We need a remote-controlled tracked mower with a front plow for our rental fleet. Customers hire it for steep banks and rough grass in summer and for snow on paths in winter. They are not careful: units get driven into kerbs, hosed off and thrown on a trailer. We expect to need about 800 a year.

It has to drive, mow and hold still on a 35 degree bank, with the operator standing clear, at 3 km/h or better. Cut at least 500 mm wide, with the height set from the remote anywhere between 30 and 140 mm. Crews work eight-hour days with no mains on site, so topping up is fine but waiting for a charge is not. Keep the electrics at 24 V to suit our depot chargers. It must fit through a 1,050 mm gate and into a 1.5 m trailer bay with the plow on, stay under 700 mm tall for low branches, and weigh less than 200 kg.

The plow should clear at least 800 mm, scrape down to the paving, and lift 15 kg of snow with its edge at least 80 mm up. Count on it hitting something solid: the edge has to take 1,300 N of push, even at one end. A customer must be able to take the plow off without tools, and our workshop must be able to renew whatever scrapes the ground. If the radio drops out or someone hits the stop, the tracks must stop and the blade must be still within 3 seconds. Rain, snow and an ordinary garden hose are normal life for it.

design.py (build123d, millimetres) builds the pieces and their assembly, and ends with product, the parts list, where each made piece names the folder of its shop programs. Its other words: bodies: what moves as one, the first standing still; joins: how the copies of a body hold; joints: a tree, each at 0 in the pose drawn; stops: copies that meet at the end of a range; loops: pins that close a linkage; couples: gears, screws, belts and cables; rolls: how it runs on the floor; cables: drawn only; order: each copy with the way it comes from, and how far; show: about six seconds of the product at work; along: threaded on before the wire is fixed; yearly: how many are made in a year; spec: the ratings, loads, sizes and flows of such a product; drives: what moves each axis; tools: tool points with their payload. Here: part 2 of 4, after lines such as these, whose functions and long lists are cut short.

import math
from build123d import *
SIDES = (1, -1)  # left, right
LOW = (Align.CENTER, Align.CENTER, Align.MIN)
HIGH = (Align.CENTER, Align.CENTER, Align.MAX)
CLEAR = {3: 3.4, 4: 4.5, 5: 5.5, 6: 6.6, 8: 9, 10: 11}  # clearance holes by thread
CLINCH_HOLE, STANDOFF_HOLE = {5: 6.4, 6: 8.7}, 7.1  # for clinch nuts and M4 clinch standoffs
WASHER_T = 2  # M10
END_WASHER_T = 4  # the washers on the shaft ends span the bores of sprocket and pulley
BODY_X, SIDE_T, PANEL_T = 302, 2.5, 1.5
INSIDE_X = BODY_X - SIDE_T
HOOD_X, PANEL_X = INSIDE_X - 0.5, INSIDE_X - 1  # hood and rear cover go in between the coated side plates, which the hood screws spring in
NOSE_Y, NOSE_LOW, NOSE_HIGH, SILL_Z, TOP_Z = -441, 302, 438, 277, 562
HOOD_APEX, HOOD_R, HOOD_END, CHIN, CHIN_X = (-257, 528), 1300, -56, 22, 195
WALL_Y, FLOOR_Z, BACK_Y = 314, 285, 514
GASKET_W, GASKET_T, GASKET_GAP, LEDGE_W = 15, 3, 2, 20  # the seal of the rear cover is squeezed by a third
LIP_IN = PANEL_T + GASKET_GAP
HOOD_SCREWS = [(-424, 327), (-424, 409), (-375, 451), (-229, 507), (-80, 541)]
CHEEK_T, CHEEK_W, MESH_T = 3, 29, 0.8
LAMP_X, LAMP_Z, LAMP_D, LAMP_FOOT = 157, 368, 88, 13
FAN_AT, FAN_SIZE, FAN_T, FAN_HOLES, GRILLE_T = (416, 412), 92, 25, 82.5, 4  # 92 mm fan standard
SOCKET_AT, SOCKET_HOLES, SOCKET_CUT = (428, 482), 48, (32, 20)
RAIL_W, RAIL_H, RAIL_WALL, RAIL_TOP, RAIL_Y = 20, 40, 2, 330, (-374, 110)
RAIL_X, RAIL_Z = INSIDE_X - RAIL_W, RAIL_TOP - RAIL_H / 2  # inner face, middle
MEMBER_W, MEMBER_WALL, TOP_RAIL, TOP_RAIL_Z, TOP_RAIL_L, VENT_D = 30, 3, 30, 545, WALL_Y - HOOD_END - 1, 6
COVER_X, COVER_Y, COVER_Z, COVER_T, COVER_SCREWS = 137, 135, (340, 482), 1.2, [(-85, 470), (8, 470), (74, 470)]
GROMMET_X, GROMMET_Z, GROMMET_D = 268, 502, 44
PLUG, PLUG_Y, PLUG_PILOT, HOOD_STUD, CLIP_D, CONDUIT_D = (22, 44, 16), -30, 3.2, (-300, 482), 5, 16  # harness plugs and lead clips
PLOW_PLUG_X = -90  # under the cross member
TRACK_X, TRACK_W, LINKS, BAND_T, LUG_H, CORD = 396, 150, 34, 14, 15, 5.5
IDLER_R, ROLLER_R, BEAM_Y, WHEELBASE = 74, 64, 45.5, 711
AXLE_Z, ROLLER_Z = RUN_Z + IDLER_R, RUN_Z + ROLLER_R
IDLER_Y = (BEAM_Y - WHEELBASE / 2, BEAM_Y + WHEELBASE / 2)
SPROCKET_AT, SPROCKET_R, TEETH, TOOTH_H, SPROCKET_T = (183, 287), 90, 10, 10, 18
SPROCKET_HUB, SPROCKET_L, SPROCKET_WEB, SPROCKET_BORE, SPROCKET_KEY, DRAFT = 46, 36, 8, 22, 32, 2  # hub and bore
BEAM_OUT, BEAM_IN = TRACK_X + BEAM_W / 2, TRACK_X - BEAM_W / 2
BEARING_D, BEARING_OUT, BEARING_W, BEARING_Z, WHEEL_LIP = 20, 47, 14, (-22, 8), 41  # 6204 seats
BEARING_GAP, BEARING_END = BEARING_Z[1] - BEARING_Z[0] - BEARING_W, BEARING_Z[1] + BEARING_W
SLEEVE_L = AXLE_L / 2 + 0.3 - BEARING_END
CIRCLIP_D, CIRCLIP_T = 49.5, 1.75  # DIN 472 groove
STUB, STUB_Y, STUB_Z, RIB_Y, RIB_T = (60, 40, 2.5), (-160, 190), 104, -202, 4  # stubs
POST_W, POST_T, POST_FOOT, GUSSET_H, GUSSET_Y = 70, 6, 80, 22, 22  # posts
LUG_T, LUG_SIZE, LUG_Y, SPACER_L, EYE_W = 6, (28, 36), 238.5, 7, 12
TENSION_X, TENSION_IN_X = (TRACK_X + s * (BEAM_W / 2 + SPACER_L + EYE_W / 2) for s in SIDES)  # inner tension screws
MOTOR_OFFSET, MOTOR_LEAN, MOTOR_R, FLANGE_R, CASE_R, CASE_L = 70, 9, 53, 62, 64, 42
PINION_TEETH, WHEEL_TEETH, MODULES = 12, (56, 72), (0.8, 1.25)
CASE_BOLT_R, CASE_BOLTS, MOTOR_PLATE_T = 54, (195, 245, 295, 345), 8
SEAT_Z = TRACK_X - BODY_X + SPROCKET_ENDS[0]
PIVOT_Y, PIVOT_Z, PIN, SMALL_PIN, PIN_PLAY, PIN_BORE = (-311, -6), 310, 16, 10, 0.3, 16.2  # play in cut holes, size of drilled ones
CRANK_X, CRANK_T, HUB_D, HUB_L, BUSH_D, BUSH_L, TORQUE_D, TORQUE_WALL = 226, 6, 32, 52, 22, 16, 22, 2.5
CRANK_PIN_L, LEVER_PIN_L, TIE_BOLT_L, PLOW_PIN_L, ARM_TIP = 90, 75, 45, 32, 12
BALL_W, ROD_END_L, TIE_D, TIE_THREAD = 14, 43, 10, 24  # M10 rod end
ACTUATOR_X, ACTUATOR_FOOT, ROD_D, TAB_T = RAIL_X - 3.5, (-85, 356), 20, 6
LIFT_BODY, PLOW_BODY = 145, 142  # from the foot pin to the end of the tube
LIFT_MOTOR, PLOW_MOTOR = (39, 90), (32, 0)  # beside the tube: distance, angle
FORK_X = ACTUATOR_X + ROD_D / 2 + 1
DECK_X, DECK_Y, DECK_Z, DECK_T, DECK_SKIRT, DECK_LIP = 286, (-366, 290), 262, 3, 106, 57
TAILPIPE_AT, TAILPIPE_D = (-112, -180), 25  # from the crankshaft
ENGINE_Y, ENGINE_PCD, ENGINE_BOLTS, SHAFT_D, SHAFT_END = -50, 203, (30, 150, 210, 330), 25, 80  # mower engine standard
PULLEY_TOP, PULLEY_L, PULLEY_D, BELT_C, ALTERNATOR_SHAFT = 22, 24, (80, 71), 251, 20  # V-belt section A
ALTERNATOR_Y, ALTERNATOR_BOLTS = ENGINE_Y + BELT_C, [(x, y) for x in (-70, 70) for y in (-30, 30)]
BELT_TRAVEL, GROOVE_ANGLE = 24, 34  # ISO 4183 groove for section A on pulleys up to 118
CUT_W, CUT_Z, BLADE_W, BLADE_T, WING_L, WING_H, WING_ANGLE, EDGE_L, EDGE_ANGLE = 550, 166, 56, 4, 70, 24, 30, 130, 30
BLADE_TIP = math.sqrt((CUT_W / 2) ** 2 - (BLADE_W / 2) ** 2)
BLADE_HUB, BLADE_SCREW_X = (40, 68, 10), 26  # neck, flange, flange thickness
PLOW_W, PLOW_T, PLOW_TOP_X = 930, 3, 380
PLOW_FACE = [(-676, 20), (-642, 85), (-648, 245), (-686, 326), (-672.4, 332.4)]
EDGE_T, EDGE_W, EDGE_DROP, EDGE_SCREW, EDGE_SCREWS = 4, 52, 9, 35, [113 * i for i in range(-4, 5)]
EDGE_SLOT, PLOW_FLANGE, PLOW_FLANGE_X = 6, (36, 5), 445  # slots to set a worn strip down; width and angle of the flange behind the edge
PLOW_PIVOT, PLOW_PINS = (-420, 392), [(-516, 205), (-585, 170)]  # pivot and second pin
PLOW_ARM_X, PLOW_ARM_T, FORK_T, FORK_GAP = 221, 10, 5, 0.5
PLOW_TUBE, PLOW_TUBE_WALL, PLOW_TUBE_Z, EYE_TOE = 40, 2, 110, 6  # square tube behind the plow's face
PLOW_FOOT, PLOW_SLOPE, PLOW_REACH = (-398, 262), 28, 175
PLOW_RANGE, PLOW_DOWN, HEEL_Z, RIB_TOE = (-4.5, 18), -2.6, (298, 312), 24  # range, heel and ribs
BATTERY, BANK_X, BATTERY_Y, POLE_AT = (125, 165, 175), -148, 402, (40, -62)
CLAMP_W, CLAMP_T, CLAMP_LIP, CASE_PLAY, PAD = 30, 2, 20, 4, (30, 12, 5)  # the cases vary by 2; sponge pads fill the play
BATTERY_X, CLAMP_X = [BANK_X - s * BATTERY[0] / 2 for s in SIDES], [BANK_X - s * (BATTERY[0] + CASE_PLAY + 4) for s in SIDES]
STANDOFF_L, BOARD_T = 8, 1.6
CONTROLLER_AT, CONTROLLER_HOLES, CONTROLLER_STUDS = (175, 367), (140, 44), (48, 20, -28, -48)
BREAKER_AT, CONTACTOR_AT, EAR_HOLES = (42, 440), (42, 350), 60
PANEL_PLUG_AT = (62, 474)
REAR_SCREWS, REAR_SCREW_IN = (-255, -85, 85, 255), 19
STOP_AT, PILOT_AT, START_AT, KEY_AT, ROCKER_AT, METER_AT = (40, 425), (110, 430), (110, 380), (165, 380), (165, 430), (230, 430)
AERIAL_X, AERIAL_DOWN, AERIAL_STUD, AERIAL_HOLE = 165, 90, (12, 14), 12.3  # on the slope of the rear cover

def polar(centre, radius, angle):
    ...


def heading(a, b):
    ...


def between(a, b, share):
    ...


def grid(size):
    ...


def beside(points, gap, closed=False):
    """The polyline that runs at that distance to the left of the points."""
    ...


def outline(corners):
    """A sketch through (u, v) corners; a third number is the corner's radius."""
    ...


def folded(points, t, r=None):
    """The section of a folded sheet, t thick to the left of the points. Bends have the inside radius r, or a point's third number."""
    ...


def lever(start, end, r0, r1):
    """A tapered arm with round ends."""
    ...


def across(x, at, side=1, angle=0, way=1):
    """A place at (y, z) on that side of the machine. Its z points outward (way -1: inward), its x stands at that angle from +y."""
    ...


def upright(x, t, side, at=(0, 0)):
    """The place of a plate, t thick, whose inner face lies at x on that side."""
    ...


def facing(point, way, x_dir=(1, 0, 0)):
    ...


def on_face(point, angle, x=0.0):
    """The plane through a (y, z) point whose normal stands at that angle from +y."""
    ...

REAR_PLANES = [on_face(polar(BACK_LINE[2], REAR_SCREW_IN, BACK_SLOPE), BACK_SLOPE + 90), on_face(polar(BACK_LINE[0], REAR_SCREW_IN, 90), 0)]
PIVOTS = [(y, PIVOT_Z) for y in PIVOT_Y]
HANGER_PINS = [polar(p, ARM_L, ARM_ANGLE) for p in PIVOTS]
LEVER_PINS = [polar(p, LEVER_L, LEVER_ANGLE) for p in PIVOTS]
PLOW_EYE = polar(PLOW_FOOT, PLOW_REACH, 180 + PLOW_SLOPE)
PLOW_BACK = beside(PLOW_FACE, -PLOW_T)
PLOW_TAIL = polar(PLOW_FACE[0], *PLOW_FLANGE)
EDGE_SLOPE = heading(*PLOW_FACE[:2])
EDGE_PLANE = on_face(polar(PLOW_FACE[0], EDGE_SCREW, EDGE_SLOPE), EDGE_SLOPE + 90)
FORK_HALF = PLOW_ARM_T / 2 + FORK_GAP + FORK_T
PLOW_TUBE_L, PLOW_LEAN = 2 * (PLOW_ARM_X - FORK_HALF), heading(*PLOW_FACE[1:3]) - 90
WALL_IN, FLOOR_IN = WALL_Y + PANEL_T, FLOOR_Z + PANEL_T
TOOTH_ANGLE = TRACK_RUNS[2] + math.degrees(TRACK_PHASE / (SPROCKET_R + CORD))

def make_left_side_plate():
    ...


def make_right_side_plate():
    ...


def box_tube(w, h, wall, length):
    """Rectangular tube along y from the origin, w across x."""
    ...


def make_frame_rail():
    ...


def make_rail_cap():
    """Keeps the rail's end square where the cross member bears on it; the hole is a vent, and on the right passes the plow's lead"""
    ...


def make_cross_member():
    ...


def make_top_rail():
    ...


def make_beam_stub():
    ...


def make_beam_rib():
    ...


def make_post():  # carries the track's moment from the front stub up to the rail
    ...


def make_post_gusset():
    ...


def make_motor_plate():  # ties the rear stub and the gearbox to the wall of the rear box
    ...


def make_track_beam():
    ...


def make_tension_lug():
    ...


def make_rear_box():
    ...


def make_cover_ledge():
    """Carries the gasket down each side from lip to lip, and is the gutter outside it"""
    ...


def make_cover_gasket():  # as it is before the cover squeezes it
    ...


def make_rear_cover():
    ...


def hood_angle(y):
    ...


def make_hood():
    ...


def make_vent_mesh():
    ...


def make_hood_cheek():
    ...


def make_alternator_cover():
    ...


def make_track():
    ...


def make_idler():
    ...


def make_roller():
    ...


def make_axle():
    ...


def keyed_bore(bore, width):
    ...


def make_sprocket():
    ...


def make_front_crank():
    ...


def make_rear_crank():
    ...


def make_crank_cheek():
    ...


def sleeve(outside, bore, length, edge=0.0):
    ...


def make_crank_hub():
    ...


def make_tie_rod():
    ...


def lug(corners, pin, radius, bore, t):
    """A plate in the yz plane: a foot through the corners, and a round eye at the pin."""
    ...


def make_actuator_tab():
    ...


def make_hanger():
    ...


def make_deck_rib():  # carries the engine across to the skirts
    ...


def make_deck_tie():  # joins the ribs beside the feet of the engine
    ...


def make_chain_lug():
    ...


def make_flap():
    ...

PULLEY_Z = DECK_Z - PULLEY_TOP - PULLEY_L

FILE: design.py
BLADE_HUB_L = PULLEY_Z - CUT_Z - BLADE_T


def make_blade_hub():
    neck, flange, t = BLADE_HUB
    with BuildPart() as hub:
        add(sleeve(neck, SHAFT_D, BLADE_HUB_L, 0.5))
        add(sleeve(flange, SHAFT_D + 2, t, 0.5))
        extrude(keyed_bore(SHAFT_D, 8), BLADE_HUB_L, mode=Mode.SUBTRACT)
        with Locations(*[(0, s * BLADE_SCREW_X) for s in SIDES]):
            Cylinder(4, t, align=LOW, mode=Mode.SUBTRACT)  # M8
    return hub.part


def make_blade():
    tip, half = BLADE_TIP, BLADE_W / 2
    with BuildPart() as blade:
        with BuildSketch():
            Rectangle(2 * (tip - WING_L), BLADE_W)
            with PolarLocations(tip - WING_L, 2):
                add(outline([(-50, half), (-16, 13, 20), (0, 13, 3), (0, half)]), mode=Mode.SUBTRACT)  # relief beside the wing
            Circle(5, mode=Mode.SUBTRACT)
            with Locations(*[(s * BLADE_SCREW_X, 0) for s in SIDES]):
                Circle(CLEAR[8] / 2, mode=Mode.SUBTRACT)
        extrude(amount=BLADE_T)
        for s in SIDES:
            with BuildSketch(Plane((s * (tip - WING_L), 0, 0), x_dir=(0, s, 0), z_dir=(s, 0, 0))):
                add(folded([(-half, 0), (half - 6, 0), polar((half - 6, 0), WING_H, WING_ANGLE)], BLADE_T, 3 * BLADE_T))
            extrude(amount=WING_L)
            with BuildSketch(Plane((s * (tip - EDGE_L), 0, 0), x_dir=(0, s, 0), z_dir=(s, 0, 0))):
                Polygon((-half, 0), (BLADE_T / math.tan(math.radians(EDGE_ANGLE)) - half, BLADE_T), (-half, BLADE_T), align=None)
            extrude(amount=EDGE_L, mode=Mode.SUBTRACT)
    return blade.part


# ---------------------------------------------------------------- plow
def make_plow_plate():
    slope = heading(*PLOW_FACE[2:4])
    facet = Plane((0, *PLOW_FACE[2]), x_dir=(1, 0, 0), z_dir=(0, *polar((0, 0), 1, slope + 90)))
    with BuildPart() as plate:
        with BuildSketch(Plane.YZ):
            add(folded([*PLOW_FACE[:0:-1], polar(PLOW_FACE[0], 13, EDGE_SLOPE)], PLOW_T))
        extrude(amount=PLOW_W / 2, both=True)
        with BuildSketch(Plane.YZ):  # the flange that stiffens the edge
            add(folded([polar(PLOW_FACE[0], 20, EDGE_SLOPE), PLOW_FACE[0], PLOW_TAIL], PLOW_T))
        extrude(amount=PLOW_FLANGE_X, both=True)
        with BuildSketch(facet):
            with BuildLine():
                RadiusArc((PLOW_TOP_X, 81), (PLOW_W / 2, 26), 170)
                Polyline((PLOW_W / 2, 26), (PLOW_W / 2, 120), (PLOW_TOP_X, 120), (PLOW_TOP_X, 81))
            make_face()
            mirror(about=Plane.YZ)
        extrude(amount=25, both=True, mode=Mode.SUBTRACT)
        with BuildSketch(EDGE_PLANE):
            with Locations(*[(x, -EDGE_SLOT / 2) for x in EDGE_SCREWS]):
                SlotCenterToCenter(EDGE_SLOT, CLEAR[5], rotation=90)
        extrude(amount=2 * PLOW_T, both=True, mode=Mode.SUBTRACT)
    return plate.part


def make_edge_strip():
    with BuildPart() as strip:
        with BuildSketch():
            with Locations((0, EDGE_W / 2 - EDGE_DROP - EDGE_SCREW)):
                RectangleRounded(PLOW_W, EDGE_W, 2)
            with Locations(*[(x, 0) for x in EDGE_SCREWS]):
                Circle(CLEAR[5] / 2, mode=Mode.SUBTRACT)
        extrude(amount=EDGE_T)
    return strip.part


def plow_back(z):
    """The point at that height on the back of the plow's upright face."""
    (y0, z0), (y1, z1) = PLOW_BACK[1:3]
    return y0 + (y1 - y0) * (z - z0) / (z1 - z0), z


def on_plow_tube(back, up):
    """The point that far behind and above the lower front corner of the plow's tube."""
    return polar(polar(plow_back(PLOW_TUBE_Z), back, PLOW_LEAN), up, PLOW_LEAN + 90)


def make_plow_tube():  # carries the twist of a load on one corner from fork to fork
    return box_tube(PLOW_TUBE, PLOW_TUBE, PLOW_TUBE_WALL, PLOW_TUBE_L)


def plow_fork(*toe):
    """One plate of the fork that takes an arm; the toe is the lower end of its foot."""
    with BuildPart() as rib:
        add(lug([plow_back(170), PLOW_BACK[1], *toe], PLOW_PINS[0], 18, PIN, FORK_T))
        with Locations(across(0, PLOW_PINS[1])):
            Cylinder((PIN + PIN_PLAY) / 2, 4 * FORK_T, mode=Mode.SUBTRACT)
    return rib.part


def make_plow_rib():  # ends above a nut of the edge strip
    toe = polar(PLOW_BACK[1], RIB_TOE, EDGE_SLOPE + 180)
    return plow_fork(toe, (*polar(toe, 20, 0), 8))


def make_plow_web():  # stands on the flange behind the edge
    corner, tail = beside([PLOW_FACE[1], PLOW_FACE[0], PLOW_TAIL], PLOW_T)[1:]
    with BuildPart() as web:
        add(plow_fork(polar(corner, 10, EDGE_SLOPE), polar(corner, 10, PLOW_FLANGE[1]), polar(tail, 2, PLOW_FLANGE[1] + 180), (*polar(tail, 8, 60), 6)))
        with Locations(across(0, on_plow_tube(PLOW_TUBE / 2, PLOW_TUBE_WALL + VENT_D / 2))):
            Cylinder(VENT_D / 2, 4 * FORK_T, mode=Mode.SUBTRACT)  # vents and drains the tube
    return web.part


def make_plow_eye():  # stands on the top and the back of the tube
    side, toe = PLOW_TUBE, EYE_TOE
    foot = [on_plow_tube(toe, side + toe), on_plow_tube(toe, side), (*on_plow_tube(side, side), 3), on_plow_tube(side, toe), on_plow_tube(side + toe, toe)]
    return lug(foot, PLOW_EYE, 13, SMALL_PIN, FORK_T)


def make_plow_arm():
    """Its heel meets the cross member at the end of the drop; the notch above the curve passes the nose as the plow rises."""
    heel = [polar(PLOW_PIVOT, math.dist(PLOW_PIVOT, p), heading(PLOW_PIVOT, p) + PLOW_RANGE[0]) for p in [(RAIL_Y[0], z) for z in HEEL_Z]]
    with BuildPart() as arm:
        with BuildSketch(Plane.YZ):
            add(outline([polar(PLOW_PIVOT, 17, 198), (-407, 295, 12), (-424, 288, 6), (-438, 234, 70), (-516, 223, 60), (-593, 186), (-577, 154), (-505, 183, 80), (-404, 192, 85),
                         *heel, polar(PLOW_PIVOT, 17, 16)]))
            with Locations(PLOW_PIVOT):
                Circle(17)
            with Locations(PLOW_PINS[1]):
                Circle(18)
            with Locations(PLOW_PIVOT, *PLOW_PINS):
                Circle(PIN_BORE / 2, mode=Mode.SUBTRACT)
        extrude(amount=PLOW_ARM_T / 2, both=True)
    return arm.part


def make_pivot_lug():
    y = RAIL_Y[0]
    return lug([(y - 14, RAIL_TOP - 35, 4), (y, RAIL_TOP - 35), (y, RAIL_TOP), (y + 25, RAIL_TOP), (y + 25, RAIL_TOP + 8, 3)], PLOW_PIVOT, 17, PIN, FORK_T)


def make_plow_tab():
    y, low = RAIL_Y[0], RAIL_TOP - RAIL_H
    return lug([(y, low - 6, 2), (y, RAIL_TOP - 5), (y - 22, RAIL_TOP - 5, 4)], PLOW_FOOT, 11, SMALL_PIN, TAB_T)


# ---------------------------------------------------------------- standard parts
HEX = {4: (7, 2.8, 3.2, 5), 5: (8, 3.5, 4.7, 6.2), 6: (10, 4, 5.2, 7), 8: (13, 5.3, 6.8, 9.2), 9.525: (14.3, 6, 0, 0), 10: (16, 6.4, 8.4, 11.4), 12: (17, 0, 4, 0)}  # flats, head, nut, lock nut
PAN = {4: (8, 3.1), 5: (9.5, 3.7), 6: (12, 4.6)}
CLEVIS = {10: (18, 4, 3.2, 4.5), 16: (25, 4.5, 4, 6)}  # ISO 2341: head, its height, cross hole, hole to end


def hexagon(flats, height):
    with BuildPart() as prism:
        Cylinder(flats * 0.578, height, align=LOW)
        chamfer(prism.edges().filter_by(GeomType.CIRCLE), flats * 0.06)
        with BuildSketch():
            RegularPolygon(flats / 2, 6, major_radius=False)
        extrude(amount=height, mode=Mode.INTERSECT)
    return prism.part


def shank(d, length):
    with BuildPart() as bar:
        Cylinder(d / 2, length, align=HIGH)
        chamfer(bar.edges().group_by(Axis.Z)[0], min(0.12 * d, 0.6))
    return bar.part


def hex_bolt(d, length, flange=0):
    with BuildPart() as bolt:
        add(shank(d, length))
        add(hexagon(HEX[d][0], d + 0.1 if flange else HEX[d][1]))
        if flange:
            Cylinder(flange / 2, 1.6, align=LOW)
    return bolt.part


def pan_screw(d, length):
    head, k = PAN[d]
    with BuildPart() as screw:
        Cylinder(head / 2, k, align=LOW)
        fillet(screw.edges().group_by(Axis.Z)[-1], 0.55 * k)
        add(shank(d, length))
        with Locations((0, 0, k)):
            for turn in (0, 90):
                Box(0.5 * head, 0.2 * d, k, rotation=(0, 0, turn), mode=Mode.SUBTRACT)
    return screw.part


def socket_screw(d, length, head, k, key, edge):
    with BuildPart() as screw:
        Cylinder(head / 2, k, align=LOW)
        fillet(screw.edges().group_by(Axis.Z)[-1], edge)
        add(shank(d, length))
        with BuildSketch(Plane.XY.offset(k)):
            RegularPolygon(key / 2, 6, major_radius=False)
        extrude(amount=-0.55 * k, mode=Mode.SUBTRACT)
    return screw.part


def nut(d, height=None, lock=False):
    with BuildPart() as body:
        add(hexagon(HEX[d][0], height or HEX[d][2]))
        if lock:
            Cylinder(0.45 * HEX[d][0], HEX[d][3], align=LOW)
        Cylinder(d / 2, 4 * d, mode=Mode.SUBTRACT)
    return body.part


def clinch(d, outside, height):
    with BuildPart() as body:
        Cylinder(outside / 2, height, align=LOW)
        Cylinder(CLINCH_HOLE[d] / 2, 0.9, align=HIGH)
        Cylinder(d / 2, 3 * height, mode=Mode.SUBTRACT)
    return body.part


def make_clinch_stud():
    with BuildPart() as stud:
        Cylinder(2.5, 12, align=LOW)
        chamfer(stud.edges().group_by(Axis.Z)[-1], 0.6)
    return stud.part


def make_tapping_screw():
    with BuildPart() as screw:
        with BuildSketch(Plane.XZ):
            add(outline([(0, 3.5), (4, 3.5, 1.8), (4, 0), (2.1, 0), (2.1, -18.6), (0.4, -22), (0, -22)]))
        revolve(axis=Axis.Z)
    return screw.part


def clevis_pin(d, length):
    head, k, hole, end = CLEVIS[d]
    with BuildPart() as pin:
        Cylinder(head / 2, k, align=LOW)
        Cylinder(d / 2, length, align=HIGH)
        chamfer(pin.edges().group_by(Axis.Z)[0] + pin.edges().group_by(Axis.Z)[-1], 0.1 * d)
        with Locations((0, 0, end - length)):
            Cylinder(hole / 2, 2 * d, rotation=(0, 90, 0), mode=Mode.SUBTRACT)
    return pin.part


def clip_place(d, length):
    return Pos(0, 0, CLEVIS[d][3] - length)


def r_clip(pin, wire, length):
    grip, loop, bend, y = (pin + wire) / 2 + 0.05, 2.4 * wire, 2 * wire, 3.2 * wire
    x = math.sqrt((grip + bend) ** 2 - y ** 2)
    back = -x - math.sqrt((bend + loop) ** 2 - (y - loop) ** 2)
    f, g = loop / (loop + bend), grip / (grip + bend)
    tip = length + back - loop - wire / 2
    with BuildPart() as clip:
        with BuildLine() as path:
            Line((tip, 0), (back, 0))
            a = TangentArc((back, 0), (back + f * (-x - back), loop + f * (y - loop)), tangent=(-1, 0))
            b = TangentArc(a @ 1, (-g * x, g * y), tangent=a % 1)
            c = TangentArc(b @ 1, (g * x, g * y), tangent=b % 1)
            TangentArc(c @ 1, (x + 0.77 * bend, y - 0.64 * bend), tangent=c % 1)
        with BuildSketch(Plane((tip, 0, 0), z_dir=(-1, 0, 0))):
            Circle(wire / 2)
        sweep(path=path.line)
    return clip.part


def make_circlip():
    with BuildPart() as ring:
        with BuildSketch():
            Circle(CIRCLIP_D / 2)
            with Locations((0, -0.9)):
                Circle(CIRCLIP_D / 2 - 3.5, mode=Mode.SUBTRACT)
            with Locations((-6, -20.8), (6, -20.8)):
                Circle(2.8)
                Circle(1.25, mode=Mode.SUBTRACT)
            Rectangle(7.3, CIRCLIP_D, align=(Align.CENTER, Align.MAX), mode=Mode.SUBTRACT)
        extrude(amount=CIRCLIP_T)
    return ring.part


def key_seat(width, length, floor, middle):
    """The outline of a round-ended key along z, on the floor of its keyway at +x."""
    with BuildSketch(Plane.YZ.offset(floor)) as seat:
        with Locations((0, middle)):
            SlotOverall(length, width, rotation=90)
    return seat.sketch


def parallel_key(width, height, length):
    with BuildPart() as key:
        extrude(key_seat(width, length, 0, 0), height)
    return key.part


def make_eye_bolt():
    with BuildPart() as bolt:
        Cylinder(10, EYE_W)
        Cylinder(5, 140, rotation=(0, 90, 0), align=LOW)
        chamfer(bolt.edges().group_by(Axis.X)[-1], 0.6)
        Cylinder(5.05, EYE_W, mode=Mode.SUBTRACT)
    return bolt.part


def make_rod_end():
    with BuildPart() as body:
        Cylinder(13, 10.5)
        with Locations(Plane.YZ.offset(10.5)):
            Cylinder(7.5, ROD_END_L - 10.5, align=LOW)
        with Locations(Plane.YZ.offset(ROD_END_L)):
            Cylinder(5, 20, align=HIGH, mode=Mode.SUBTRACT)
        Sphere(9.55, mode=Mode.SUBTRACT)
        Cylinder(8.5, BALL_W + 2, mode=Mode.SUBTRACT)
    return body.part


def make_rod_end_ball():
    with BuildPart() as ball:
        Sphere(9.525)
        Box(20, 20, BALL_W, mode=Mode.INTERSECT)
        Cylinder(SMALL_PIN / 2, BALL_W, mode=Mode.SUBTRACT)
    return ball.part


def make_chain():
    wire, pitch, r = 3.5, 28, 5.25
    with BuildPart() as link:
        with BuildSketch(Plane.YZ, mode=Mode.PRIVATE) as path:
            SlotOverall(pitch + wire, 2 * r, rotation=90)
        with BuildSketch():
            with Locations((0, r)):
                Circle(wire / 2)
        sweep(path=path.sketch.wire())
    return Part([Location((0, 0, -pitch / 2 - i * (pitch - 0.02)), (0, 0, 90 * (i % 2))) * link.part.solid() for i in range(4)])


def make_v_belt():
    r1, r2, lean = PULLEY_D[0] / 2, PULLEY_D[1] / 2, math.tan(math.radians(GROOVE_ANGLE / 2))  # all round as it lies in the grooves
    with BuildPart() as belt:
        with BuildSketch(Plane((0, -r1, 0), x_dir=(0, -1, 0), z_dir=(-1, 0, 0))):
            add(outline([(3.3, -6.5), (3.3, 6.5), (-4.7, 6.5 - 8 * lean), (-4.7, 8 * lean - 6.5)]))
        sweep(path=lever((0, 0), (0, BELT_C), r1, r2).wire())
    return belt.part


def make_grommet(hole=GROMMET_D, panel=PANEL_T, wall=2.5, lip=2):
    with BuildPart() as grommet:
        Cylinder(hole / 2, panel, align=LOW)
        with Locations((0, 0, -1), (0, 0, panel + 1)):
            Cylinder(hole / 2 + lip, 2)
        Cylinder(hole / 2 - wall, 12, mode=Mode.SUBTRACT)
    return grommet.part


def clip_loop(d):
    """The middle of a P-clip's loop: how far from its screw, and how far above its foot."""
    return d / 2 + 10.5, d / 2 + 2


def p_clip(d):
    with BuildPart() as clip:
        with BuildSketch(Plane.YZ):
            with Locations((-6, 0)):
                Rectangle(clip_loop(d)[0] + 5, 2, align=Align.MIN)
            with Locations(clip_loop(d)):
                Circle(d / 2 + 2)
                Circle(d / 2, mode=Mode.SUBTRACT)
        extrude(amount=6, both=True)
        Cylinder(CLEAR[5] / 2, 6, mode=Mode.SUBTRACT)
    return clip.part


# ---------------------------------------------------------------- gearmotor; the gears are drawn at their pitch circles
MOTOR_Z = (-14, -87, -99, -129)  # flange, end of the can, end of the cap, end of the brake
GEAR_Z = ((-1, 11), (16, 38))
PINION_R, WHEEL_R = [m * PINION_TEETH / 2 for m in MODULES], [m * teeth / 2 for m, teeth in zip(MODULES, WHEEL_TEETH)]
CENTRES = [a + b for a, b in zip(PINION_R, WHEEL_R)]
LAY_AT = polar((0, 0), CENTRES[1], math.degrees(math.asin((MOTOR_OFFSET ** 2 + CENTRES[1] ** 2 - CENTRES[0] ** 2) / (2 * MOTOR_OFFSET * CENTRES[1]))))
OUTPUT_BEARINGS, ROTOR_BEARINGS, SEAL_Z = (3, 42), (-23, -96), 57
LAY_BEARINGS, NEEDLE = (-12, 39), (14, 10, 10)  # HK1010: outside, bore, width


def bored(steps, at=(0, 0)):
    """A stepped round body or room along z: (radius, from, to) for each step."""
    with BuildPart() as body:
        for r, a, b in steps:
            with Locations((*at, min(a, b))):
                Cylinder(r, abs(b - a), align=LOW)
    return body.part


def make_gearbox():
    motor = (0, MOTOR_OFFSET)
    with BuildPart() as case:
        add(bored([(CASE_R, 0, CASE_L), (30, CASE_L, SEAT_Z - 4)]))
        add(bored([(FLANGE_R, MOTOR_Z[0], 14), (22, MOTOR_Z[0], -26)], motor))
        fillet(case.edges().filter_by(GeomType.CIRCLE).filter_by_position(Axis.Z, 13, 15).sort_by(SortBy.LENGTH)[-1], 3)
        add(bored([(NEEDLE[0], 0, LAY_BEARINGS[1] + NEEDLE[2] + 4)], LAY_AT))
        fast, slow = [(a - 0.5, b + 0.5) for a, b in GEAR_Z]
        add(bored([(13, 2, SEAT_Z), (WHEEL_R[1] + 2, *slow), *[(23.5, z, z + 12) for z in OUTPUT_BEARINGS], (20, SEAL_Z, SEAT_Z)]), mode=Mode.SUBTRACT)
        add(bored([(NEEDLE[0] / 2, LAY_BEARINGS[0], LAY_BEARINGS[1] + NEEDLE[2]), (WHEEL_R[0] + 2, *fast), (PINION_R[1] + 2, *slow)], LAY_AT), mode=Mode.SUBTRACT)
        add(bored([(6.5, -27, fast[1]), (16, -26, ROTOR_BEARINGS[0] + 10)], motor), mode=Mode.SUBTRACT)
        with Locations(*[(*polar(motor, FLANGE_R - 9, a), 14) for a in (25, 155)]):  # sunk heads of the motor's tie screws
            Cylinder(4.5, 4, align=HIGH, mode=Mode.SUBTRACT)
            Cylinder(3.5, 5, align=HIGH)
        with PolarLocations(CASE_BOLT_R, len(CASE_BOLTS), CASE_BOLTS[0], CASE_BOLTS[-1] - CASE_BOLTS[0], endpoint=True):
            Cylinder(CLEAR[8] / 2, CASE_L, align=LOW, mode=Mode.SUBTRACT)
    return case.part


def make_output_shaft():
    end = SEAT_Z + SPROCKET_L - 1
    with BuildPart() as shaft:
        add(bored([(12.47, OUTPUT_BEARINGS[0], SEAT_Z), (WHEEL_R[1] - 0.2, *GEAR_Z[1]), (SPROCKET_BORE / 2 - 0.01, SEAT_Z, end)]))
        chamfer(shaft.edges().group_by(Axis.Z)[-1], 0.8)
        extrude(key_seat(6, SPROCKET_KEY, SPROCKET_BORE / 2 - 3.5, SEAT_Z + SPROCKET_L / 2), 6, mode=Mode.SUBTRACT)
        add(bored([(4, end - 22, end)]), mode=Mode.SUBTRACT)  # M8
    return shaft.part


def make_layshaft():
    return bored([(NEEDLE[1] / 2 - 0.03, LAY_BEARINGS[0] + 0.1, LAY_BEARINGS[1] + NEEDLE[2] - 0.1), (WHEEL_R[0] - 0.2, *GEAR_Z[0]), (PINION_R[1], *GEAR_Z[1])])


def make_rotor():
    return bored([(PINION_R[0], GEAR_Z[0][0] - 1, GEAR_Z[0][1]), (5.97, GEAR_Z[0][0] - 1, MOTOR_Z[3] + 6), (30, -30, -82), (32, -108, -112)])  # pinion, shaft, magnets, brake disc


def make_stator():
    with BuildPart() as stator:
        add(bored([(MOTOR_R - 3, -30, -82)]))
        Cylinder(30.6, 200, mode=Mode.SUBTRACT)
        with PolarLocations(39, 12):
            Box(12, 7, 200, mode=Mode.SUBTRACT)
    return stator.part


def make_motor_can():
    with BuildPart() as can:
        add(bored([(MOTOR_R, *MOTOR_Z[:2])]))
        Cylinder(MOTOR_R - 3, 200, mode=Mode.SUBTRACT)
    return can.part


def make_motor_cap():
    with BuildPart() as cap:
        add(bored([(MOTOR_R + 2, *MOTOR_Z[1:3])]))
        fillet(cap.edges().group_by(Axis.Z)[0], 3)
        add(bored([(7, -80, -100), (16, ROTOR_BEARINGS[1], -80)]), mode=Mode.SUBTRACT)
    return cap.part


def make_brake():
    with BuildPart() as brake:
        add(bored([(43, *MOTOR_Z[2:])]))
        fillet(brake.edges().group_by(Axis.Z)[0], 4)
        add(bored([(7, MOTOR_Z[2], MOTOR_Z[3] + 4), (34, -107.7, -112.3)]), mode=Mode.SUBTRACT)
    return brake.part


# ---------------------------------------------------------------- linear actuators: foot pin along x, rod along z
def screw_head(d, height):
    """A cross-recessed head that is part of a bought unit."""
    with BuildPart() as head:
        Cylinder(d / 2, 2 * height)
        fillet(head.edges().group_by(Axis.Z)[-1], height / 2)
        with Locations((0, 0, height)):
            for turn in (0, 90):
                Box(d / 2, d / 7, height, rotation=(0, 0, turn), mode=Mode.SUBTRACT)
    return head.part


def actuator_housing(length, offset, turn):
    middle = polar((0, 0), offset / 2, turn)
    with BuildPart() as housing:
        with BuildSketch(Plane.XY.offset(14)):
            with Locations(middle):
                RectangleRounded(offset + 38, 38, 14, rotation=turn)
        extrude(amount=30)
        fillet(housing.edges().group_by(Axis.Z)[0] + housing.edges().group_by(Axis.Z)[-1], 2.5)
        with BuildSketch(Plane.XY.offset(36)):  # seam between the gear case and its lid
            with Locations(middle):
                RectangleRounded(offset + 40, 40, 15, rotation=turn)
                RectangleRounded(offset + 36.8, 36.8, 13.4, rotation=turn, mode=Mode.SUBTRACT)
        extrude(amount=0.8, mode=Mode.SUBTRACT)
        with BuildSketch(Plane.XY.offset(44)):
            RectangleRounded(35, 35, 11)
        extrude(amount=length - 54)
        heads = [Pos(*polar(middle, 15.5, turn + s * 90), 44) for s in SIDES]  # screws of the lid
        with Locations(*heads, *[facing((0, 17.5 * s, length - 17), (0, s, 0)) for s in SIDES]):  # and of the cap
            add(screw_head(5, 1.6))
        Box(ROD_D, ROD_D, 14, align=LOW)
        with Locations(Plane.YZ):
            Cylinder(ROD_D / 2, ROD_D)
            Cylinder((SMALL_PIN + PIN_PLAY) / 2, ROD_D, mode=Mode.SUBTRACT)
        Box(TAB_T + 1, 2 * ROD_D, 27, mode=Mode.SUBTRACT)
        add(bored([(ROD_D / 2 + 0.05, 40, length)]), mode=Mode.SUBTRACT)
    return housing.part


def make_actuator_cap():
    with BuildPart() as cap:
        with BuildSketch():
            RectangleRounded(36, 36, 12)
            Circle(ROD_D / 2 + 0.05, mode=Mode.SUBTRACT)
        extrude(amount=-10)
        fillet(cap.faces().sort_by(Axis.Z)[-1].outer_wire().edges(), 3)
    return cap.part


def actuator_motor(r, length):
    with BuildPart() as motor:
        add(bored([(r, 44, 44 + length)]))
        fillet(motor.edges().group_by(Axis.Z)[-1], 4)
        add(bored([(5, 50, 47 + length)]))
        with Locations((0, 0, 52), (0, 0, 36 + length)):  # seams between the can and its end shields
            add(sleeve(2 * r + 2, 2 * r - 1, 0.8), mode=Mode.SUBTRACT)
    return motor.part


def actuator_rod(length):
    """The eye is the origin; the rod runs back along -z."""
    with BuildPart() as rod:
        add(bored([(ROD_D / 2, 10, -length)]))
        chamfer(rod.edges().group_by(Axis.Z)[-1], 2)
        Cylinder((SMALL_PIN + PIN_PLAY) / 2, 2 * ROD_D, rotation=(0, 90, 0), mode=Mode.SUBTRACT)
    return rod.part


# ---------------------------------------------------------------- engine and alternator, standing on the deck at z = 0
FILLER_AT, PULL_AT, ROPE_AT, STARTER_AT, BRAKE_AT = (104, 133), (-82, 142), (8, 62), (-116, 20), (-35, 100)


def rounded_block(x, y, z, r):
    with BuildPart() as block:
        with Locations((sum(x) / 2, sum(y) / 2, sum(z) / 2)):
            Box(x[1] - x[0], y[1] - y[0], z[1] - z[0])
        fillet(block.edges(), r)
    return block.part


def make_engine_block():
    lugs = [polar((0, 0), ENGINE_PCD / 2, a) for a in ENGINE_BOLTS]
    with BuildPart() as block:
        with BuildSketch():
            for at in lugs:
                add(lever((0, 0), at, 60, 13))
        extrude(amount=22)
        add(bored([(30, -8, 0), (72, 0, 22), (84, 22, 125)]))
        add(rounded_block((-34, 34), (-200, -60), (40, 112), 12))
        with Locations(*[(0, -96 - 11 * i, 76) for i in range(9)]):
            Box(100, 3, 96)  # cooling fins
        add(rounded_block((-52, 52), (-232, -194), (28, 124), 8))
        add(rounded_block((-40, 40), (-260, -220), (36, 116), 12))  # rocker cover
        with Locations((4, -210, 80)):
            Cylinder(15, 128, rotation=(0, 90, 0))  # exhaust port and carburettor
        add(bored([(15.03, -8, 125), (56, 34, 108)]), mode=Mode.SUBTRACT)
        for at in lugs:
            add(bored([(4, 0, 22)], at), mode=Mode.SUBTRACT)
    return block.part


def make_crankshaft():
    with BuildPart() as shaft:
        add(bored([(SHAFT_D / 2 - 0.01, -SHAFT_END, -PULLEY_TOP), (15, -PULLEY_TOP, 200), (50, 35, 53), (50, 89, 107), (88, 135, 185)]))
        chamfer(shaft.edges().group_by(Axis.Z)[0], 0.8)
        extrude(key_seat(8, 50, SHAFT_D / 2 - 4, -PULLEY_TOP - 28), 6, mode=Mode.SUBTRACT)
        add(bored([(9.525 / 2, -SHAFT_END, 28 - SHAFT_END)]), mode=Mode.SUBTRACT)  # 3/8-24 UNF
    return shaft.part


def make_engine_shroud():
    with BuildPart() as shroud:
        for z, r, nose, r_nose in ((125, 112, -128, 70), (185, 112, -124, 68), (215, 106, -104, 62), (236, 92, -60, 55)):
            with BuildSketch(Plane.XY.offset(z)):
                add(lever((0, 0), (0, nose), r, r_nose))
        loft()
        add(bored([(16, 125, 130), (100, 128, 205), (70, 205, 236)]), mode=Mode.SUBTRACT)
    return shroud.part

def make_recoil_starter():
    with BuildPart() as cover:
        with Locations((0, 0, 236)):
            Cone(90, 86, 36, align=LOW)
        fillet(cover.edges().group_by(Axis.Z)[-1], 6)
        add(bored([(78, 236, 268)]), mode=Mode.SUBTRACT)
        with Locations((0, 0, 270)), PolarLocations(58, 28):
            Box(36, 7, 6, mode=Mode.SUBTRACT)
        way, reach = heading(ROPE_AT, PULL_AT), math.dist(ROPE_AT, PULL_AT)
        with BuildSketch(Plane((*ROPE_AT, 0), x_dir=(*polar((0, 0), 1, way), 0), z_dir=(*polar((0, 0), 1, way - 90), 0))):
            add(outline([(26, 238), (100, 238, 10), (reach + 12, 270, 6), (reach + 12, 290, 4), (reach - 12, 290, 10), (26, 262)]))
            add(outline([(56, 248, 2), (90, 248, 3), (reach - 12, 278, 3), (56, 261, 2)]), mode=Mode.SUBTRACT)
        extrude(amount=9, both=True)  # rope guide
    return cover.part


def make_pull_handle():
    with BuildPart() as handle:
        Cylinder(3.5, 10, align=LOW)  # ferrule of the rope
        with Locations((0, 0, 8)):
            Cone(6, 8, 30, align=LOW)
        add(rounded_block((-25, 25), (-7, 7), (35, 47), 4))
    return handle.part


def make_fuel_tank():
    with BuildPart() as tank:
        add(rounded_block((20, 168), (10, 160), (105, 188), 22))
        add(bored([(114, 125, 240), (84, 100, 125)]), mode=Mode.SUBTRACT)
        add(bored([(20, 170, 230)], FILLER_AT))
    return tank.part


def make_fuel_cap():
    with BuildPart() as cap:
        Cylinder(29, 32, align=LOW)
        fillet(cap.edges().group_by(Axis.Z)[-1], 4)
        with PolarLocations(31, 10):
            Cylinder(3.5, 26, align=LOW, mode=Mode.SUBTRACT)
        with Locations((0, 0, 32)):
            Cylinder(9, 3)
    return cap.part


def make_muffler():
    """Its tailpipe blows down through the deck, into the draught of the blade"""
    with BuildPart() as muffler:
        add(rounded_block((-165, -60), (-240, -120), (30, 120), 14))
        add(bored([(TAILPIPE_D / 2, -14, 30)], TAILPIPE_AT))
        add(bored([(TAILPIPE_D / 2 - 1.5, -14, 60)], TAILPIPE_AT), mode=Mode.SUBTRACT)
    return muffler.part


def make_air_cleaner():
    return rounded_block((68, 160), (-240, -150), (35, 145), 14)


def make_starter_motor():
    with BuildPart() as motor:
        add(bored([(30, 30, 110), (36, 110, 125)], STARTER_AT))
        add(bored([(84, 100, 130)]), mode=Mode.SUBTRACT)
    return motor.part


def make_flywheel_brake():
    """The solenoid that holds the shoe off the flywheel, on its bracket; shoe, spring and earthing switch lie under the shroud"""
    with BuildPart() as brake:
        add(bored([(16, 62, 112)], BRAKE_AT))
        with BuildSketch(Plane.XY.offset(112)):
            add(lever(between((0, 0), BRAKE_AT, 0.7), BRAKE_AT, 24, 17))
        extrude(amount=13)
        add(bored([(84, 60, 130)]), mode=Mode.SUBTRACT)
    return brake.part


def make_alternator():
    with BuildPart() as housing:
        with BuildSketch():
            RectangleRounded(164, 96, 12)
        extrude(amount=22)
        add(bored([(60, 22, 110), (44, 110, 126)]))
        with Locations((0, 0, 66)), PolarLocations(60, 20):
            Box(10, 7, 64, mode=Mode.SUBTRACT)
        add(bored([(12.53, 0, 104), (41, 30, 96)]), mode=Mode.SUBTRACT)
        for at in ALTERNATOR_BOLTS:
            add(bored([(4, 0, 22)], at), mode=Mode.SUBTRACT)
    return housing.part


def make_alternator_rotor():
    end = 1 - PULLEY_TOP - PULLEY_L
    with BuildPart() as rotor:
        add(bored([(ALTERNATOR_SHAFT / 2 - 0.01, end, -PULLEY_TOP), (12.5, -PULLEY_TOP, 103), (40, 30.5, 95.5)]))
        chamfer(rotor.edges().group_by(Axis.Z)[0], 0.8)
        extrude(key_seat(6, 20, ALTERNATOR_SHAFT / 2 - 3.5, (end - PULLEY_TOP) / 2), 6, mode=Mode.SUBTRACT)
        add(bored([(4, end, end + 22)]), mode=Mode.SUBTRACT)
    return rotor.part


# ---------------------------------------------------------------- electrics; each stands on z = 0
def make_lamp_body():
    """z points forward; the foot is at -y."""
    drop = LAMP_Z - NOSE_LOW - PANEL_T
    with BuildPart() as body:
        with BuildSketch(Plane.XZ):
            add(outline([(0, -32), (30, -32, 8), (LAMP_D / 2, -16, 6), (LAMP_D / 2, 2, 0.8), (LAMP_D / 2 - 3, 2), (LAMP_D / 2 - 3, -2), (LAMP_D / 2 - 5, -4), (0, -4)]))
        revolve(axis=Axis.Z)
        with Locations((0, 0, -4)):
            Cone(4, 11, 14, align=HIGH, mode=Mode.SUBTRACT)
            with PolarLocations(25, 6):
                Cone(4, 11, 12, align=HIGH, mode=Mode.SUBTRACT)  # a reflector for each LED
        with Locations(facing((0, -drop, -LAMP_FOOT), (0, 1, 0))):
            Box(22, 14, drop - 38, align=LOW)
            Cylinder(2.5, 12, align=LOW, mode=Mode.SUBTRACT)  # M5
    return body.part


def make_lamp_lens():
    r = LAMP_D / 2 - 3
    with BuildPart() as lens:
        with BuildSketch(Plane.XZ):
            with BuildLine():
                Polyline((0, 8), (0, -2), (r, -2), (r, 2))
                TangentArc((0, 8), (r, 2), tangent=(1, 0))
            make_face()
        revolve(axis=Axis.Z)
    return lens.part


def fan_frame(t):
    with BuildPart() as frame:
        with BuildSketch():
            RectangleRounded(FAN_SIZE, FAN_SIZE, 5)
            with Locations(*grid((FAN_HOLES, FAN_HOLES))):
                Circle(CLEAR[4] / 2, mode=Mode.SUBTRACT)
        extrude(amount=t)
    return frame.part


def make_fan():
    with BuildPart() as fan:
        add(fan_frame(FAN_T))
        Cylinder(44, FAN_T, align=LOW, mode=Mode.SUBTRACT)
        Cylinder(18.5, FAN_T - 2, align=LOW)
        for turn in (0, 90):
            Box(90, 4, 3, rotation=(0, 0, turn), align=LOW)
        with Locations((0, 0, 13)), PolarLocations(29, 7):
            Box(26, 22, 1.2, rotation=(40, 0, 0))
    return fan.part


def make_fan_grille():
    with BuildPart() as grille:
        add(fan_frame(GRILLE_T))
        with BuildSketch(Plane.XY.offset(GRILLE_T)):
            RectangleRounded(FAN_SIZE - 14, FAN_SIZE - 14, 8)
        extrude(amount=-1, mode=Mode.SUBTRACT)  # the field lies back from the rim
        with GridLocations(0, 4, 1, 19):
            Box(68, 1.6, 3 * GRILLE_T, mode=Mode.SUBTRACT)
    return grille.part


def make_charging_socket():
    with BuildPart() as socket:
        with BuildSketch():
            RectangleRounded(SOCKET_HOLES + 12, 26, 8)
            with GridLocations(SOCKET_HOLES, 0, 2, 1):
                Circle(CLEAR[4] / 2, mode=Mode.SUBTRACT)
        extrude(amount=3)
        add(rounded_block((-17, 17), (-12, 12), (0, 9), 2))  # dust cap
        with BuildSketch():
            RectangleRounded(SOCKET_CUT[0] - 0.6, SOCKET_CUT[1] - 0.6, 2)
        extrude(amount=-22)
    return socket.part


def make_battery():
    with BuildPart() as battery:
        with BuildSketch():
            RectangleRounded(*BATTERY[:2], 6)
        extrude(amount=BATTERY[2])
        fillet(battery.edges().group_by(Axis.Z)[-1], 2.5)
        with Locations(*[(s * POLE_AT[0], POLE_AT[1], BATTERY[2]) for s in SIDES]):
            Cylinder(7, 8, align=LOW)
    return battery.part


def make_battery_pad():  # as it is before it is squeezed
    with BuildPart() as pad:
        Box(*PAD, align=LOW)
    return pad.part


def eared(size, holes, studs=()):
    """A unit of that size on a flange with screw holes; studs are terminals on its face."""
    with BuildPart() as unit:
        with BuildSketch():
            RectangleRounded(2 * holes[0][0] + 12, max(2 * holes[0][1] + 12, 24), 3)
            with Locations(*holes):
                Circle(CLEAR[4] / 2, mode=Mode.SUBTRACT)
        extrude(amount=3)
        with BuildSketch():
            RectangleRounded(*size[:2], 3)
        extrude(amount=size[2])
        for at in studs:
            add(bored([(5, size[2], size[2] + 6)], at))
    return unit.part


EARS = [(s * EAR_HOLES / 2, 0) for s in SIDES]


def make_controller():
    with BuildPart() as controller:
        add(eared((124, 64, 40), grid(CONTROLLER_HOLES), [(x, 0) for x in CONTROLLER_STUDS]))
        with Locations(*[(0, s * 32, 22) for s in SIDES]), GridLocations(10, 0, 11, 1):
            Box(5, 12, 36, mode=Mode.SUBTRACT)  # cooling ribs
    return controller.part


def make_breaker():
    with BuildPart() as breaker:
        add(eared((36, 80, 48), EARS))
        Box(36, 44, 68, align=LOW)
        with Locations((0, 6, 68)):
            Box(30, 8, 10, align=LOW)
    return breaker.part


def make_harness_plug():
    """Socket and plug, mated"""
    with BuildPart() as plug:
        with BuildSketch():
            RectangleRounded(*PLUG[:2], 3)
            Circle(CLEAR[4] / 2, mode=Mode.SUBTRACT)
        extrude(amount=PLUG[2])
        with Locations((0, -10, PLUG[2])):
            Box(PLUG[0], 1, 2, mode=Mode.SUBTRACT)
        with Locations((0, -15, PLUG[2])):
            Box(8, 10, 3)  # latch
    return plug.part


def make_solenoid():
    with BuildPart() as solenoid:
        add(eared((30, 24, 5), EARS))
        add(bored([(18, 5, 42)]))
        add(rounded_block((-22, 22), (-15, 15), (40, 56), 3))
        for s in SIDES:
            add(bored([(3, 50, 68)], (s * 13, 0)))
    return solenoid.part


def panel_button(head, rise, depth):
    """A 22 mm panel fitting with its collar, without its ring nut."""
    with BuildPart() as button:
        add(bored([(head / 2, rise * 0.45, rise)]))
        fillet(button.edges().group_by(Axis.Z)[-1], rise * 0.25)
        add(bored([(14.5, 0, rise * 0.3), (11, rise * 0.5, -depth)]))
    return button.part


def make_key_switch():
    with BuildPart() as switch:
        add(panel_button(26, 12, 45))
        with BuildSketch(Plane.YZ):
            add(outline([(-4, 11), (4, 11), (4, 16), (10, 18, 3), (10, 34, 6), (-10, 34, 6), (-10, 18, 3), (-4, 16)]))
        extrude(amount=1.2, both=True)  # key
    return switch.part


def make_aerial():
    with BuildPart() as aerial:
        Cone(23, 21, 14, align=LOW)
        fillet(aerial.edges().group_by(Axis.Z)[-1], 6)
        add(shank(*AERIAL_STUD))
    return aerial.part


def make_panel_nut():
    with BuildPart() as ring:
        add(sleeve(29, 22, 6))
        with PolarLocations(14.5, 12):
            Cylinder(1.4, 12, mode=Mode.SUBTRACT)
    return ring.part


def panel_insert(cut, rise, depth):
    """A rectangular fitting that snaps into its cut-out."""
    with BuildPart() as insert:
        with BuildSketch():
            RectangleRounded(cut[0] + 3, cut[1] + 3, 1)
        extrude(amount=2)
        Box(cut[0] - 4, cut[1] - 6, rise, align=LOW)
        Box(cut[0] - 0.2, cut[1] - 0.2, depth, align=HIGH)
        with BuildSketch(Plane.YZ):
            add(outline([(s * (cut[1] / 2 + out), z) for s, out, z in ((1, 0.5, -PANEL_T), (-1, 0.5, -PANEL_T), (-1, -0.2, -8), (1, -0.2, -8))]))
        extrude(amount=3, both=True)  # barbs
    return insert.part


# ---------------------------------------------------------------- places of the copies
GEARMOTORS = [across(BODY_X, SPROCKET_AT, s, 90 * (1 - s) - MOTOR_LEAN) for s in SIDES]
MOTORS = [place * Pos(0, MOTOR_OFFSET) for place in GEARMOTORS]
OUTPUTS = [across(BODY_X, SPROCKET_AT, s, TOOTH_ANGLE) for s in SIDES]
AXLES = [(IDLER_Y[0], AXLE_Z), (IDLER_Y[1], AXLE_Z), (BEAM_Y, ROLLER_Z)]
WHEELS = [across(TRACK_X, at, s) for s in SIDES for at in AXLES]
LAYSHAFTS = [place * Pos(*LAY_AT) for place in GEARMOTORS]
PLAIN_BOLTS = [across(x, AXLES[2], s, way=way) for x, way in ((BEAM_OUT, 1), (BEAM_IN, -1)) for s in SIDES]
IDLER_ENDS = [across(x, at, s, 180 * i, way) for x, way in ((BEAM_OUT, 1), (BEAM_IN, -1)) for s in SIDES for i, at in enumerate(AXLES[:2])]  # x points to the lug
INNER_LUGS = (RIB_Y - RIB_T / 2, BEAM_Y + LUG_Y + LUG_T / 2)
TENSION_NUTS = [facing((s * x, y, AXLE_Z), (0, -end, 0)) for x, faces in ((TENSION_X, [BEAM_Y - end * (LUG_Y + LUG_T / 2) for end in SIDES]), (TENSION_IN_X, INNER_LUGS))
                for s in SIDES for end, y in zip(SIDES, faces)]
LOCK_NUTS = [place * Location((0, 0, -LUG_T), (180, 0, 0)) for place in TENSION_NUTS[:4]] + [place * Pos(0, 0, HEX[10][2]) for place in TENSION_NUTS[4:]]
LIFT_SLOPE = heading(ACTUATOR_FOOT, LEVER_PINS[0])
LIFT_ACTUATORS = [on_face(ACTUATOR_FOOT, LIFT_SLOPE, s * ACTUATOR_X).location for s in SIDES]
PLOW_ACTUATOR = on_face(PLOW_FOOT, 180 + PLOW_SLOPE).location
CRANK_PINS = [across(BODY_X + 3, at, s, 250) for s in SIDES for at in PIVOTS]
LEVER_HEADS = [across(FORK_X + CRANK_T, LEVER_PINS[0], s, 190) for s in SIDES]
TIE_HEADS = [across(CRANK_X - WASHER_T, LEVER_PINS[1], s, way=-1) for s in SIDES]  # at 35 N m the bolt clamps ball and spacer to the rear crank
HANGER_HEADS = [across(CRANK_X + CRANK_T, at, s, 30) for s in SIDES for at in HANGER_PINS]
FOOT_HEADS = [across(ACTUATOR_X - ROD_D / 2, ACTUATOR_FOOT, s, 180, -1) for s in SIDES] + [across(ROD_D / 2, PLOW_FOOT, -1, 105)]
PLOW_HEADS = [across(PLOW_ARM_X + FORK_HALF + 3, at, s, angle) for at, angle in zip((PLOW_PIVOT, *PLOW_PINS), (270, 270, 270)) for s in SIDES]
EYE_HEAD = across(ROD_D / 2 + FORK_GAP + FORK_T, PLOW_EYE, 1, 20)
ENGINE, ALTERNATOR = Pos(0, ENGINE_Y, DECK_Z), Pos(0, ALTERNATOR_Y, DECK_Z)
CRANKSHAFT = ENGINE * Rot(0, 0, 90)
LAMPS = [facing((s * LAMP_X, NOSE_Y, LAMP_Z), (0, -1, 0)) for s in SIDES]
UP, DOWN, FRONT, REAR = (0, 0, 1), (0, 0, -1), (0, -1, 0), (0, 1, 0)
UNIT_Y, UNIT_Z = WALL_Y + STANDOFF_L, FLOOR_Z + STANDOFF_L
CLAMP_Z = FLOOR_IN + BATTERY[2]
PADS = [facing((x + u * BATTERY[0] / 2, BATTERY_Y + v * BATTERY[1] / 2, CLAMP_Z - PAD[1]), (u, v, 0), (v, -u, 0))
        for s, x in zip(SIDES, BATTERY_X) for u, v in ((0, -1), (0, 1), (-s, 0))]  # toward wall, lip and bolt
CHEEK_X, PLUG_X, PLUG_TOP = HOOD_X - CHEEK_T, INSIDE_X - TOP_RAIL / 2, TOP_RAIL_Z - TOP_RAIL / 2
PLUGS = [facing((s * PLUG_X, PLUG_Y, PLUG_TOP), DOWN, (-1, 0, 0)) for s in SIDES]
MEMBER_Y = RAIL_Y[0] + MEMBER_W / 2
PLUGS += [facing((PLOW_PLUG_X, MEMBER_Y, RAIL_TOP - RAIL_H), DOWN, (0, 1, 0))]
PANEL_PLUG = facing((*PANEL_PLUG_AT, UNIT_Z), UP, (0, 1, 0))
PANEL_FITTINGS = (STOP_AT, PILOT_AT, START_AT, KEY_AT)
CLIP_SLOPE = hood_angle(HOOD_STUD[0]) - 90


def on_wall(at, y=UNIT_Y, way=REAR):
    return facing((at[0], y, at[1]), way, (-way[1], 0, 0))


if __name__ == "__main__":
    frame_rail, top_rail, beam_stub, beam_rib, motor_plate = make_frame_rail(), make_top_rail(), make_beam_stub(), make_beam_rib(), make_motor_plate()
    post, post_gusset, chain_lug, harness_plug, tapping_screw, clinch_stud = make_post(), make_post_gusset(), make_chain_lug(), make_harness_plug(), make_tapping_screw(), make_clinch_stud()
    track_beam, tension_lug, actuator_tab, pivot_lug, hood_cheek = make_track_beam(), make_tension_lug(), make_actuator_tab(), make_pivot_lug(), make_hood_cheek()
    track, sprocket, idler, roller, axle, circlip, eye_bolt = make_track(), make_sprocket(), make_idler(), make_roller(), make_axle(), make_circlip(), make_eye_bolt()
    gearbox, output_shaft, layshaft, rotor, stator = make_gearbox(), make_output_shaft(), make_layshaft(), make_rotor(), make_stator()
    motor_can, motor_cap, brake = make_motor_can(), make_motor_cap(), make_brake()
    cover_ledge, deck_rib, deck_tie, plow_web, needle_bearing = make_cover_ledge(), make_deck_rib(), make_deck_tie(), make_plow_web(), sleeve(*NEEDLE)
    axle_sleeve, bearing_spacer = sleeve(26, BEARING_D + 0.2, SLEEVE_L), sleeve(BEARING_OUT - 0.2, 43, BEARING_GAP)
    output_bearing, rotor_bearing, shaft_seal = sleeve(47, 25, 12), sleeve(32, 12, 9), sleeve(40.3, 23.4, 7)  # the seal as it is before fitting
    inner_ring, outer_ring = sleeve(28.6, BEARING_D, BEARING_W), sleeve(BEARING_OUT, 28.66, BEARING_W, 0.3)  # balls and seals left out
    front_crank, rear_crank, crank_cheek, crank_hub, hanger = make_front_crank(), make_rear_crank(), make_crank_cheek(), make_crank_hub(), make_hanger()
    bush, spacer, tie_rod, rod_end, rod_end_ball = sleeve(BUSH_D + 0.04, PIN + 0.05, BUSH_L, 0.4), sleeve(18, 10.5, SPACER_L), make_tie_rod(), make_rod_end(), make_rod_end_ball()
    lift_housing, lift_motor, lift_rod, actuator_cap = actuator_housing(LIFT_BODY, *LIFT_MOTOR), actuator_motor(18.5, 88), actuator_rod(126), make_actuator_cap()
    flap, chain, plow_arm, plow_rib, plow_eye = make_flap(), make_chain(), make_plow_arm(), make_plow_rib(), make_plow_eye()
    lamp_body, lamp_lens, battery, grommet, cable_clip, panel_nut = make_lamp_body(), make_lamp_lens(), make_battery(), make_grommet(), p_clip(CLIP_D), make_panel_nut()
    crank_pin, plow_pin = clevis_pin(PIN, CRANK_PIN_L), clevis_pin(PIN, PLOW_PIN_L)
    lever_pin, hanger_pin, foot_pin = (clevis_pin(SMALL_PIN, length) for length in (LEVER_PIN_L, 20, 26))
    rail_cap, tie_bolt, lock_nut_10 = make_rail_cap(), hex_bolt(10, TIE_BOLT_L), nut(10, lock=True)
    big_clip, small_clip = r_clip(PIN, 3.2, 55), r_clip(SMALL_PIN, 2, 33)
    big_washer, washer, end_washer = sleeve(30, 17, 3), sleeve(20, 10.5, WASHER_T), sleeve(30, 8.4, END_WASHER_T)
    idler_bolt, axle_bolt, flange_bolt, clamp_bolt, case_screw = hex_bolt(10, 45), hex_bolt(10, 25), hex_bolt(8, 20, 18), hex_bolt(8, 200), socket_screw(8, 55, 13, 8, 6, 0.8)
    hood_screw, flap_screw, panel_screw, unit_screw, fan_screw, socket_fixing = pan_screw(6, 12), pan_screw(6, 20), pan_screw(5, 12), pan_screw(4, 8), pan_screw(4, 40), pan_screw(4, 12)
    edge_screw, blade_screw, cover_screw, plug_fixing = socket_screw(5, 16, 9.5, 2.75, 3, 2.3), hex_bolt(8, 12), pan_screw(5, 8), pan_screw(4, 20)
    clinch_nut, hood_nut, standoff = clinch(5, 8.7, 2), clinch(6, 11, 4), sleeve(STANDOFF_HOLE, 4, STANDOFF_L)
    tension_nut, thin_nut, lock_nut_4, lock_nut_5, lock_nut_6 = nut(10), nut(10, 5), nut(4, lock=True), nut(5, lock=True), nut(6, lock=True)
    sprocket_key, lever_spacer, lock_nut_8, battery_pad = parallel_key(6, 6, SPROCKET_KEY), sleeve(18, 10.5, 12), nut(8, lock=True), make_battery_pad()

    assembly = Compound(children=[
        upright(INSIDE_X, SIDE_T, 1) * make_left_side_plate(),  # Left side plate-1
        upright(INSIDE_X, SIDE_T, -1) * make_right_side_plate(),  # Right side plate-1
        *[Pos(s * (RAIL_X + RAIL_W / 2), RAIL_Y[0], RAIL_Z) * frame_rail for s in SIDES],  # Frame rail
        *[Pos(s * (RAIL_X + RAIL_W / 2), RAIL_Y[0], RAIL_Z) * rail_cap for s in SIDES],  # Rail cap
        Location((RAIL_X, MEMBER_Y, RAIL_Z), (0, 0, 90)) * make_cross_member(),  # Cross member-1
        *[Pos(s * PLUG_X, HOOD_END + 1, TOP_RAIL_Z) * top_rail for s in SIDES],  # Top rail
        Pos(0, 0, 0) * make_rear_box(),  # Rear box-1
        *[upright(INSIDE_X - LEDGE_W, LEDGE_W, s) * cover_ledge for s in SIDES],  # Cover ledge
        *[upright(INSIDE_X - MOTOR_PLATE_T, MOTOR_PLATE_T, s) * motor_plate for s in SIDES],  # Motor plate
        *[upright(INSIDE_X - POST_T, POST_T, s, (STUB_Y[0], POST_FOOT)) * post for s in SIDES],  # Post
        *[Location((s * (INSIDE_X - POST_T), STUB_Y[0] + end * GUSSET_Y, RAIL_TOP - RAIL_H), (0, 0, 90 - 90 * s)) * post_gusset for s in SIDES for end in SIDES],  # Post gusset
        *[Location((s * BODY_X, y, STUB_Z), (0, 0, -90 * s)) * beam_stub for s in SIDES for y in STUB_Y],  # Beam stub
        *[Location((s * BODY_X, RIB_Y, 0), (0, 0, 90 - 90 * s)) * beam_rib for s in SIDES],  # Beam rib
        *[Pos(s * TRACK_X, BEAM_Y, 0) * track_beam for s in SIDES],  # Track beam
        *[Location((s * x, BEAM_Y + y, AXLE_Z), (0, 0, 90 - way * 90 * s)) * tension_lug for s in SIDES for x, way, y in ((BEAM_OUT, 1, -LUG_Y), (BEAM_OUT, 1, LUG_Y), (BEAM_IN, -1, LUG_Y))],  # Tension lug
        *[upright(RAIL_X - TAB_T, TAB_T, s) * actuator_tab for s in SIDES],  # Actuator tab
        *[upright(x, FORK_T, s) * pivot_lug for s in SIDES for x in (PLOW_ARM_X - FORK_HALF, PLOW_ARM_X + FORK_HALF - FORK_T)],  # Pivot lug
        Pos(-TAB_T / 2, 0, 0) * make_plow_tab(),  # Plow tab-1

        Pos(0, 0, 0) * make_hood(),  # Hood-1
        Pos(0, 0, 0) * make_vent_mesh(),  # Vent mesh-1
        *[upright(CHEEK_X, CHEEK_T, s) * hood_cheek for s in SIDES],  # Hood cheek
        *[across(CHEEK_X, at, s, way=-1) * hood_nut for s in SIDES for at in HOOD_SCREWS],  # Hood nut
        *[across(HOOD_X, HOOD_STUD, s, way=-1) * clinch_stud for s in SIDES],  # Hood stud
        *[across(CHEEK_X, HOOD_STUD, s, CLIP_SLOPE + 90 - 90 * s, -1) * cable_clip for s in SIDES],  # Hood clip
        *[across(CHEEK_X - 2, HOOD_STUD, s, way=-1) * lock_nut_5 for s in SIDES],  # Hood clip nut
        *[across(BODY_X, at, s) * hood_screw for s in SIDES for at in HOOD_SCREWS],  # Hood screw
        *[place * lamp_body for place in LAMPS],  # Lamp body
        *[place * lamp_lens for place in LAMPS],  # Lamp lens
        *[facing((s * LAMP_X, NOSE_Y + LAMP_FOOT, NOSE_LOW), DOWN) * panel_screw for s in SIDES],  # Lamp screw
        Pos(0, 0, 0) * make_alternator_cover(),  # Alternator cover-1
        *[on_wall(at, WALL_Y - COVER_T, FRONT) * clinch_nut for at in COVER_SCREWS],  # Cover nut
        *[on_wall(at, WALL_IN) * cover_screw for at in COVER_SCREWS],  # Cover screw
        Pos(0, 0, 0) * make_rear_cover(),  # Rear cover-1
        Pos(0, 0, 0) * make_cover_gasket(),  # Cover gasket-1
        *[plane.location * Location((x, 0, -LIP_IN - PANEL_T), (180, 0, 0)) * clinch_nut for plane in REAR_PLANES for x in REAR_SCREWS],  # Rear nut
        *[plane.location * Pos(x, 0, 0) * panel_screw for plane in REAR_PLANES for x in REAR_SCREWS],  # Rear screw

        *[Pos(s * TRACK_X, 0, 0) * track for s in SIDES],  # Track
        *[place * idler for i, place in enumerate(WHEELS) if i % 3 < 2],  # Idler
        *[place * roller for place in WHEELS[2::3]],  # Roller
        *[place * axle for place in WHEELS],  # Axle
        *[place * Pos(0, 0, z) * inner_ring for place in WHEELS for z in BEARING_Z],  # Wheel bearing inner ring
        *[place * Pos(0, 0, z) * outer_ring for place in WHEELS for z in BEARING_Z],  # Wheel bearing outer ring
        *[place * Pos(0, 0, -BEARING_GAP / 2) * bearing_spacer for place in WHEELS],  # Bearing spacer
        *[place * Pos(0, 0, z) * axle_sleeve for place in WHEELS for z in (BEARING_Z[0] - SLEEVE_L, BEARING_END)],  # Axle sleeve
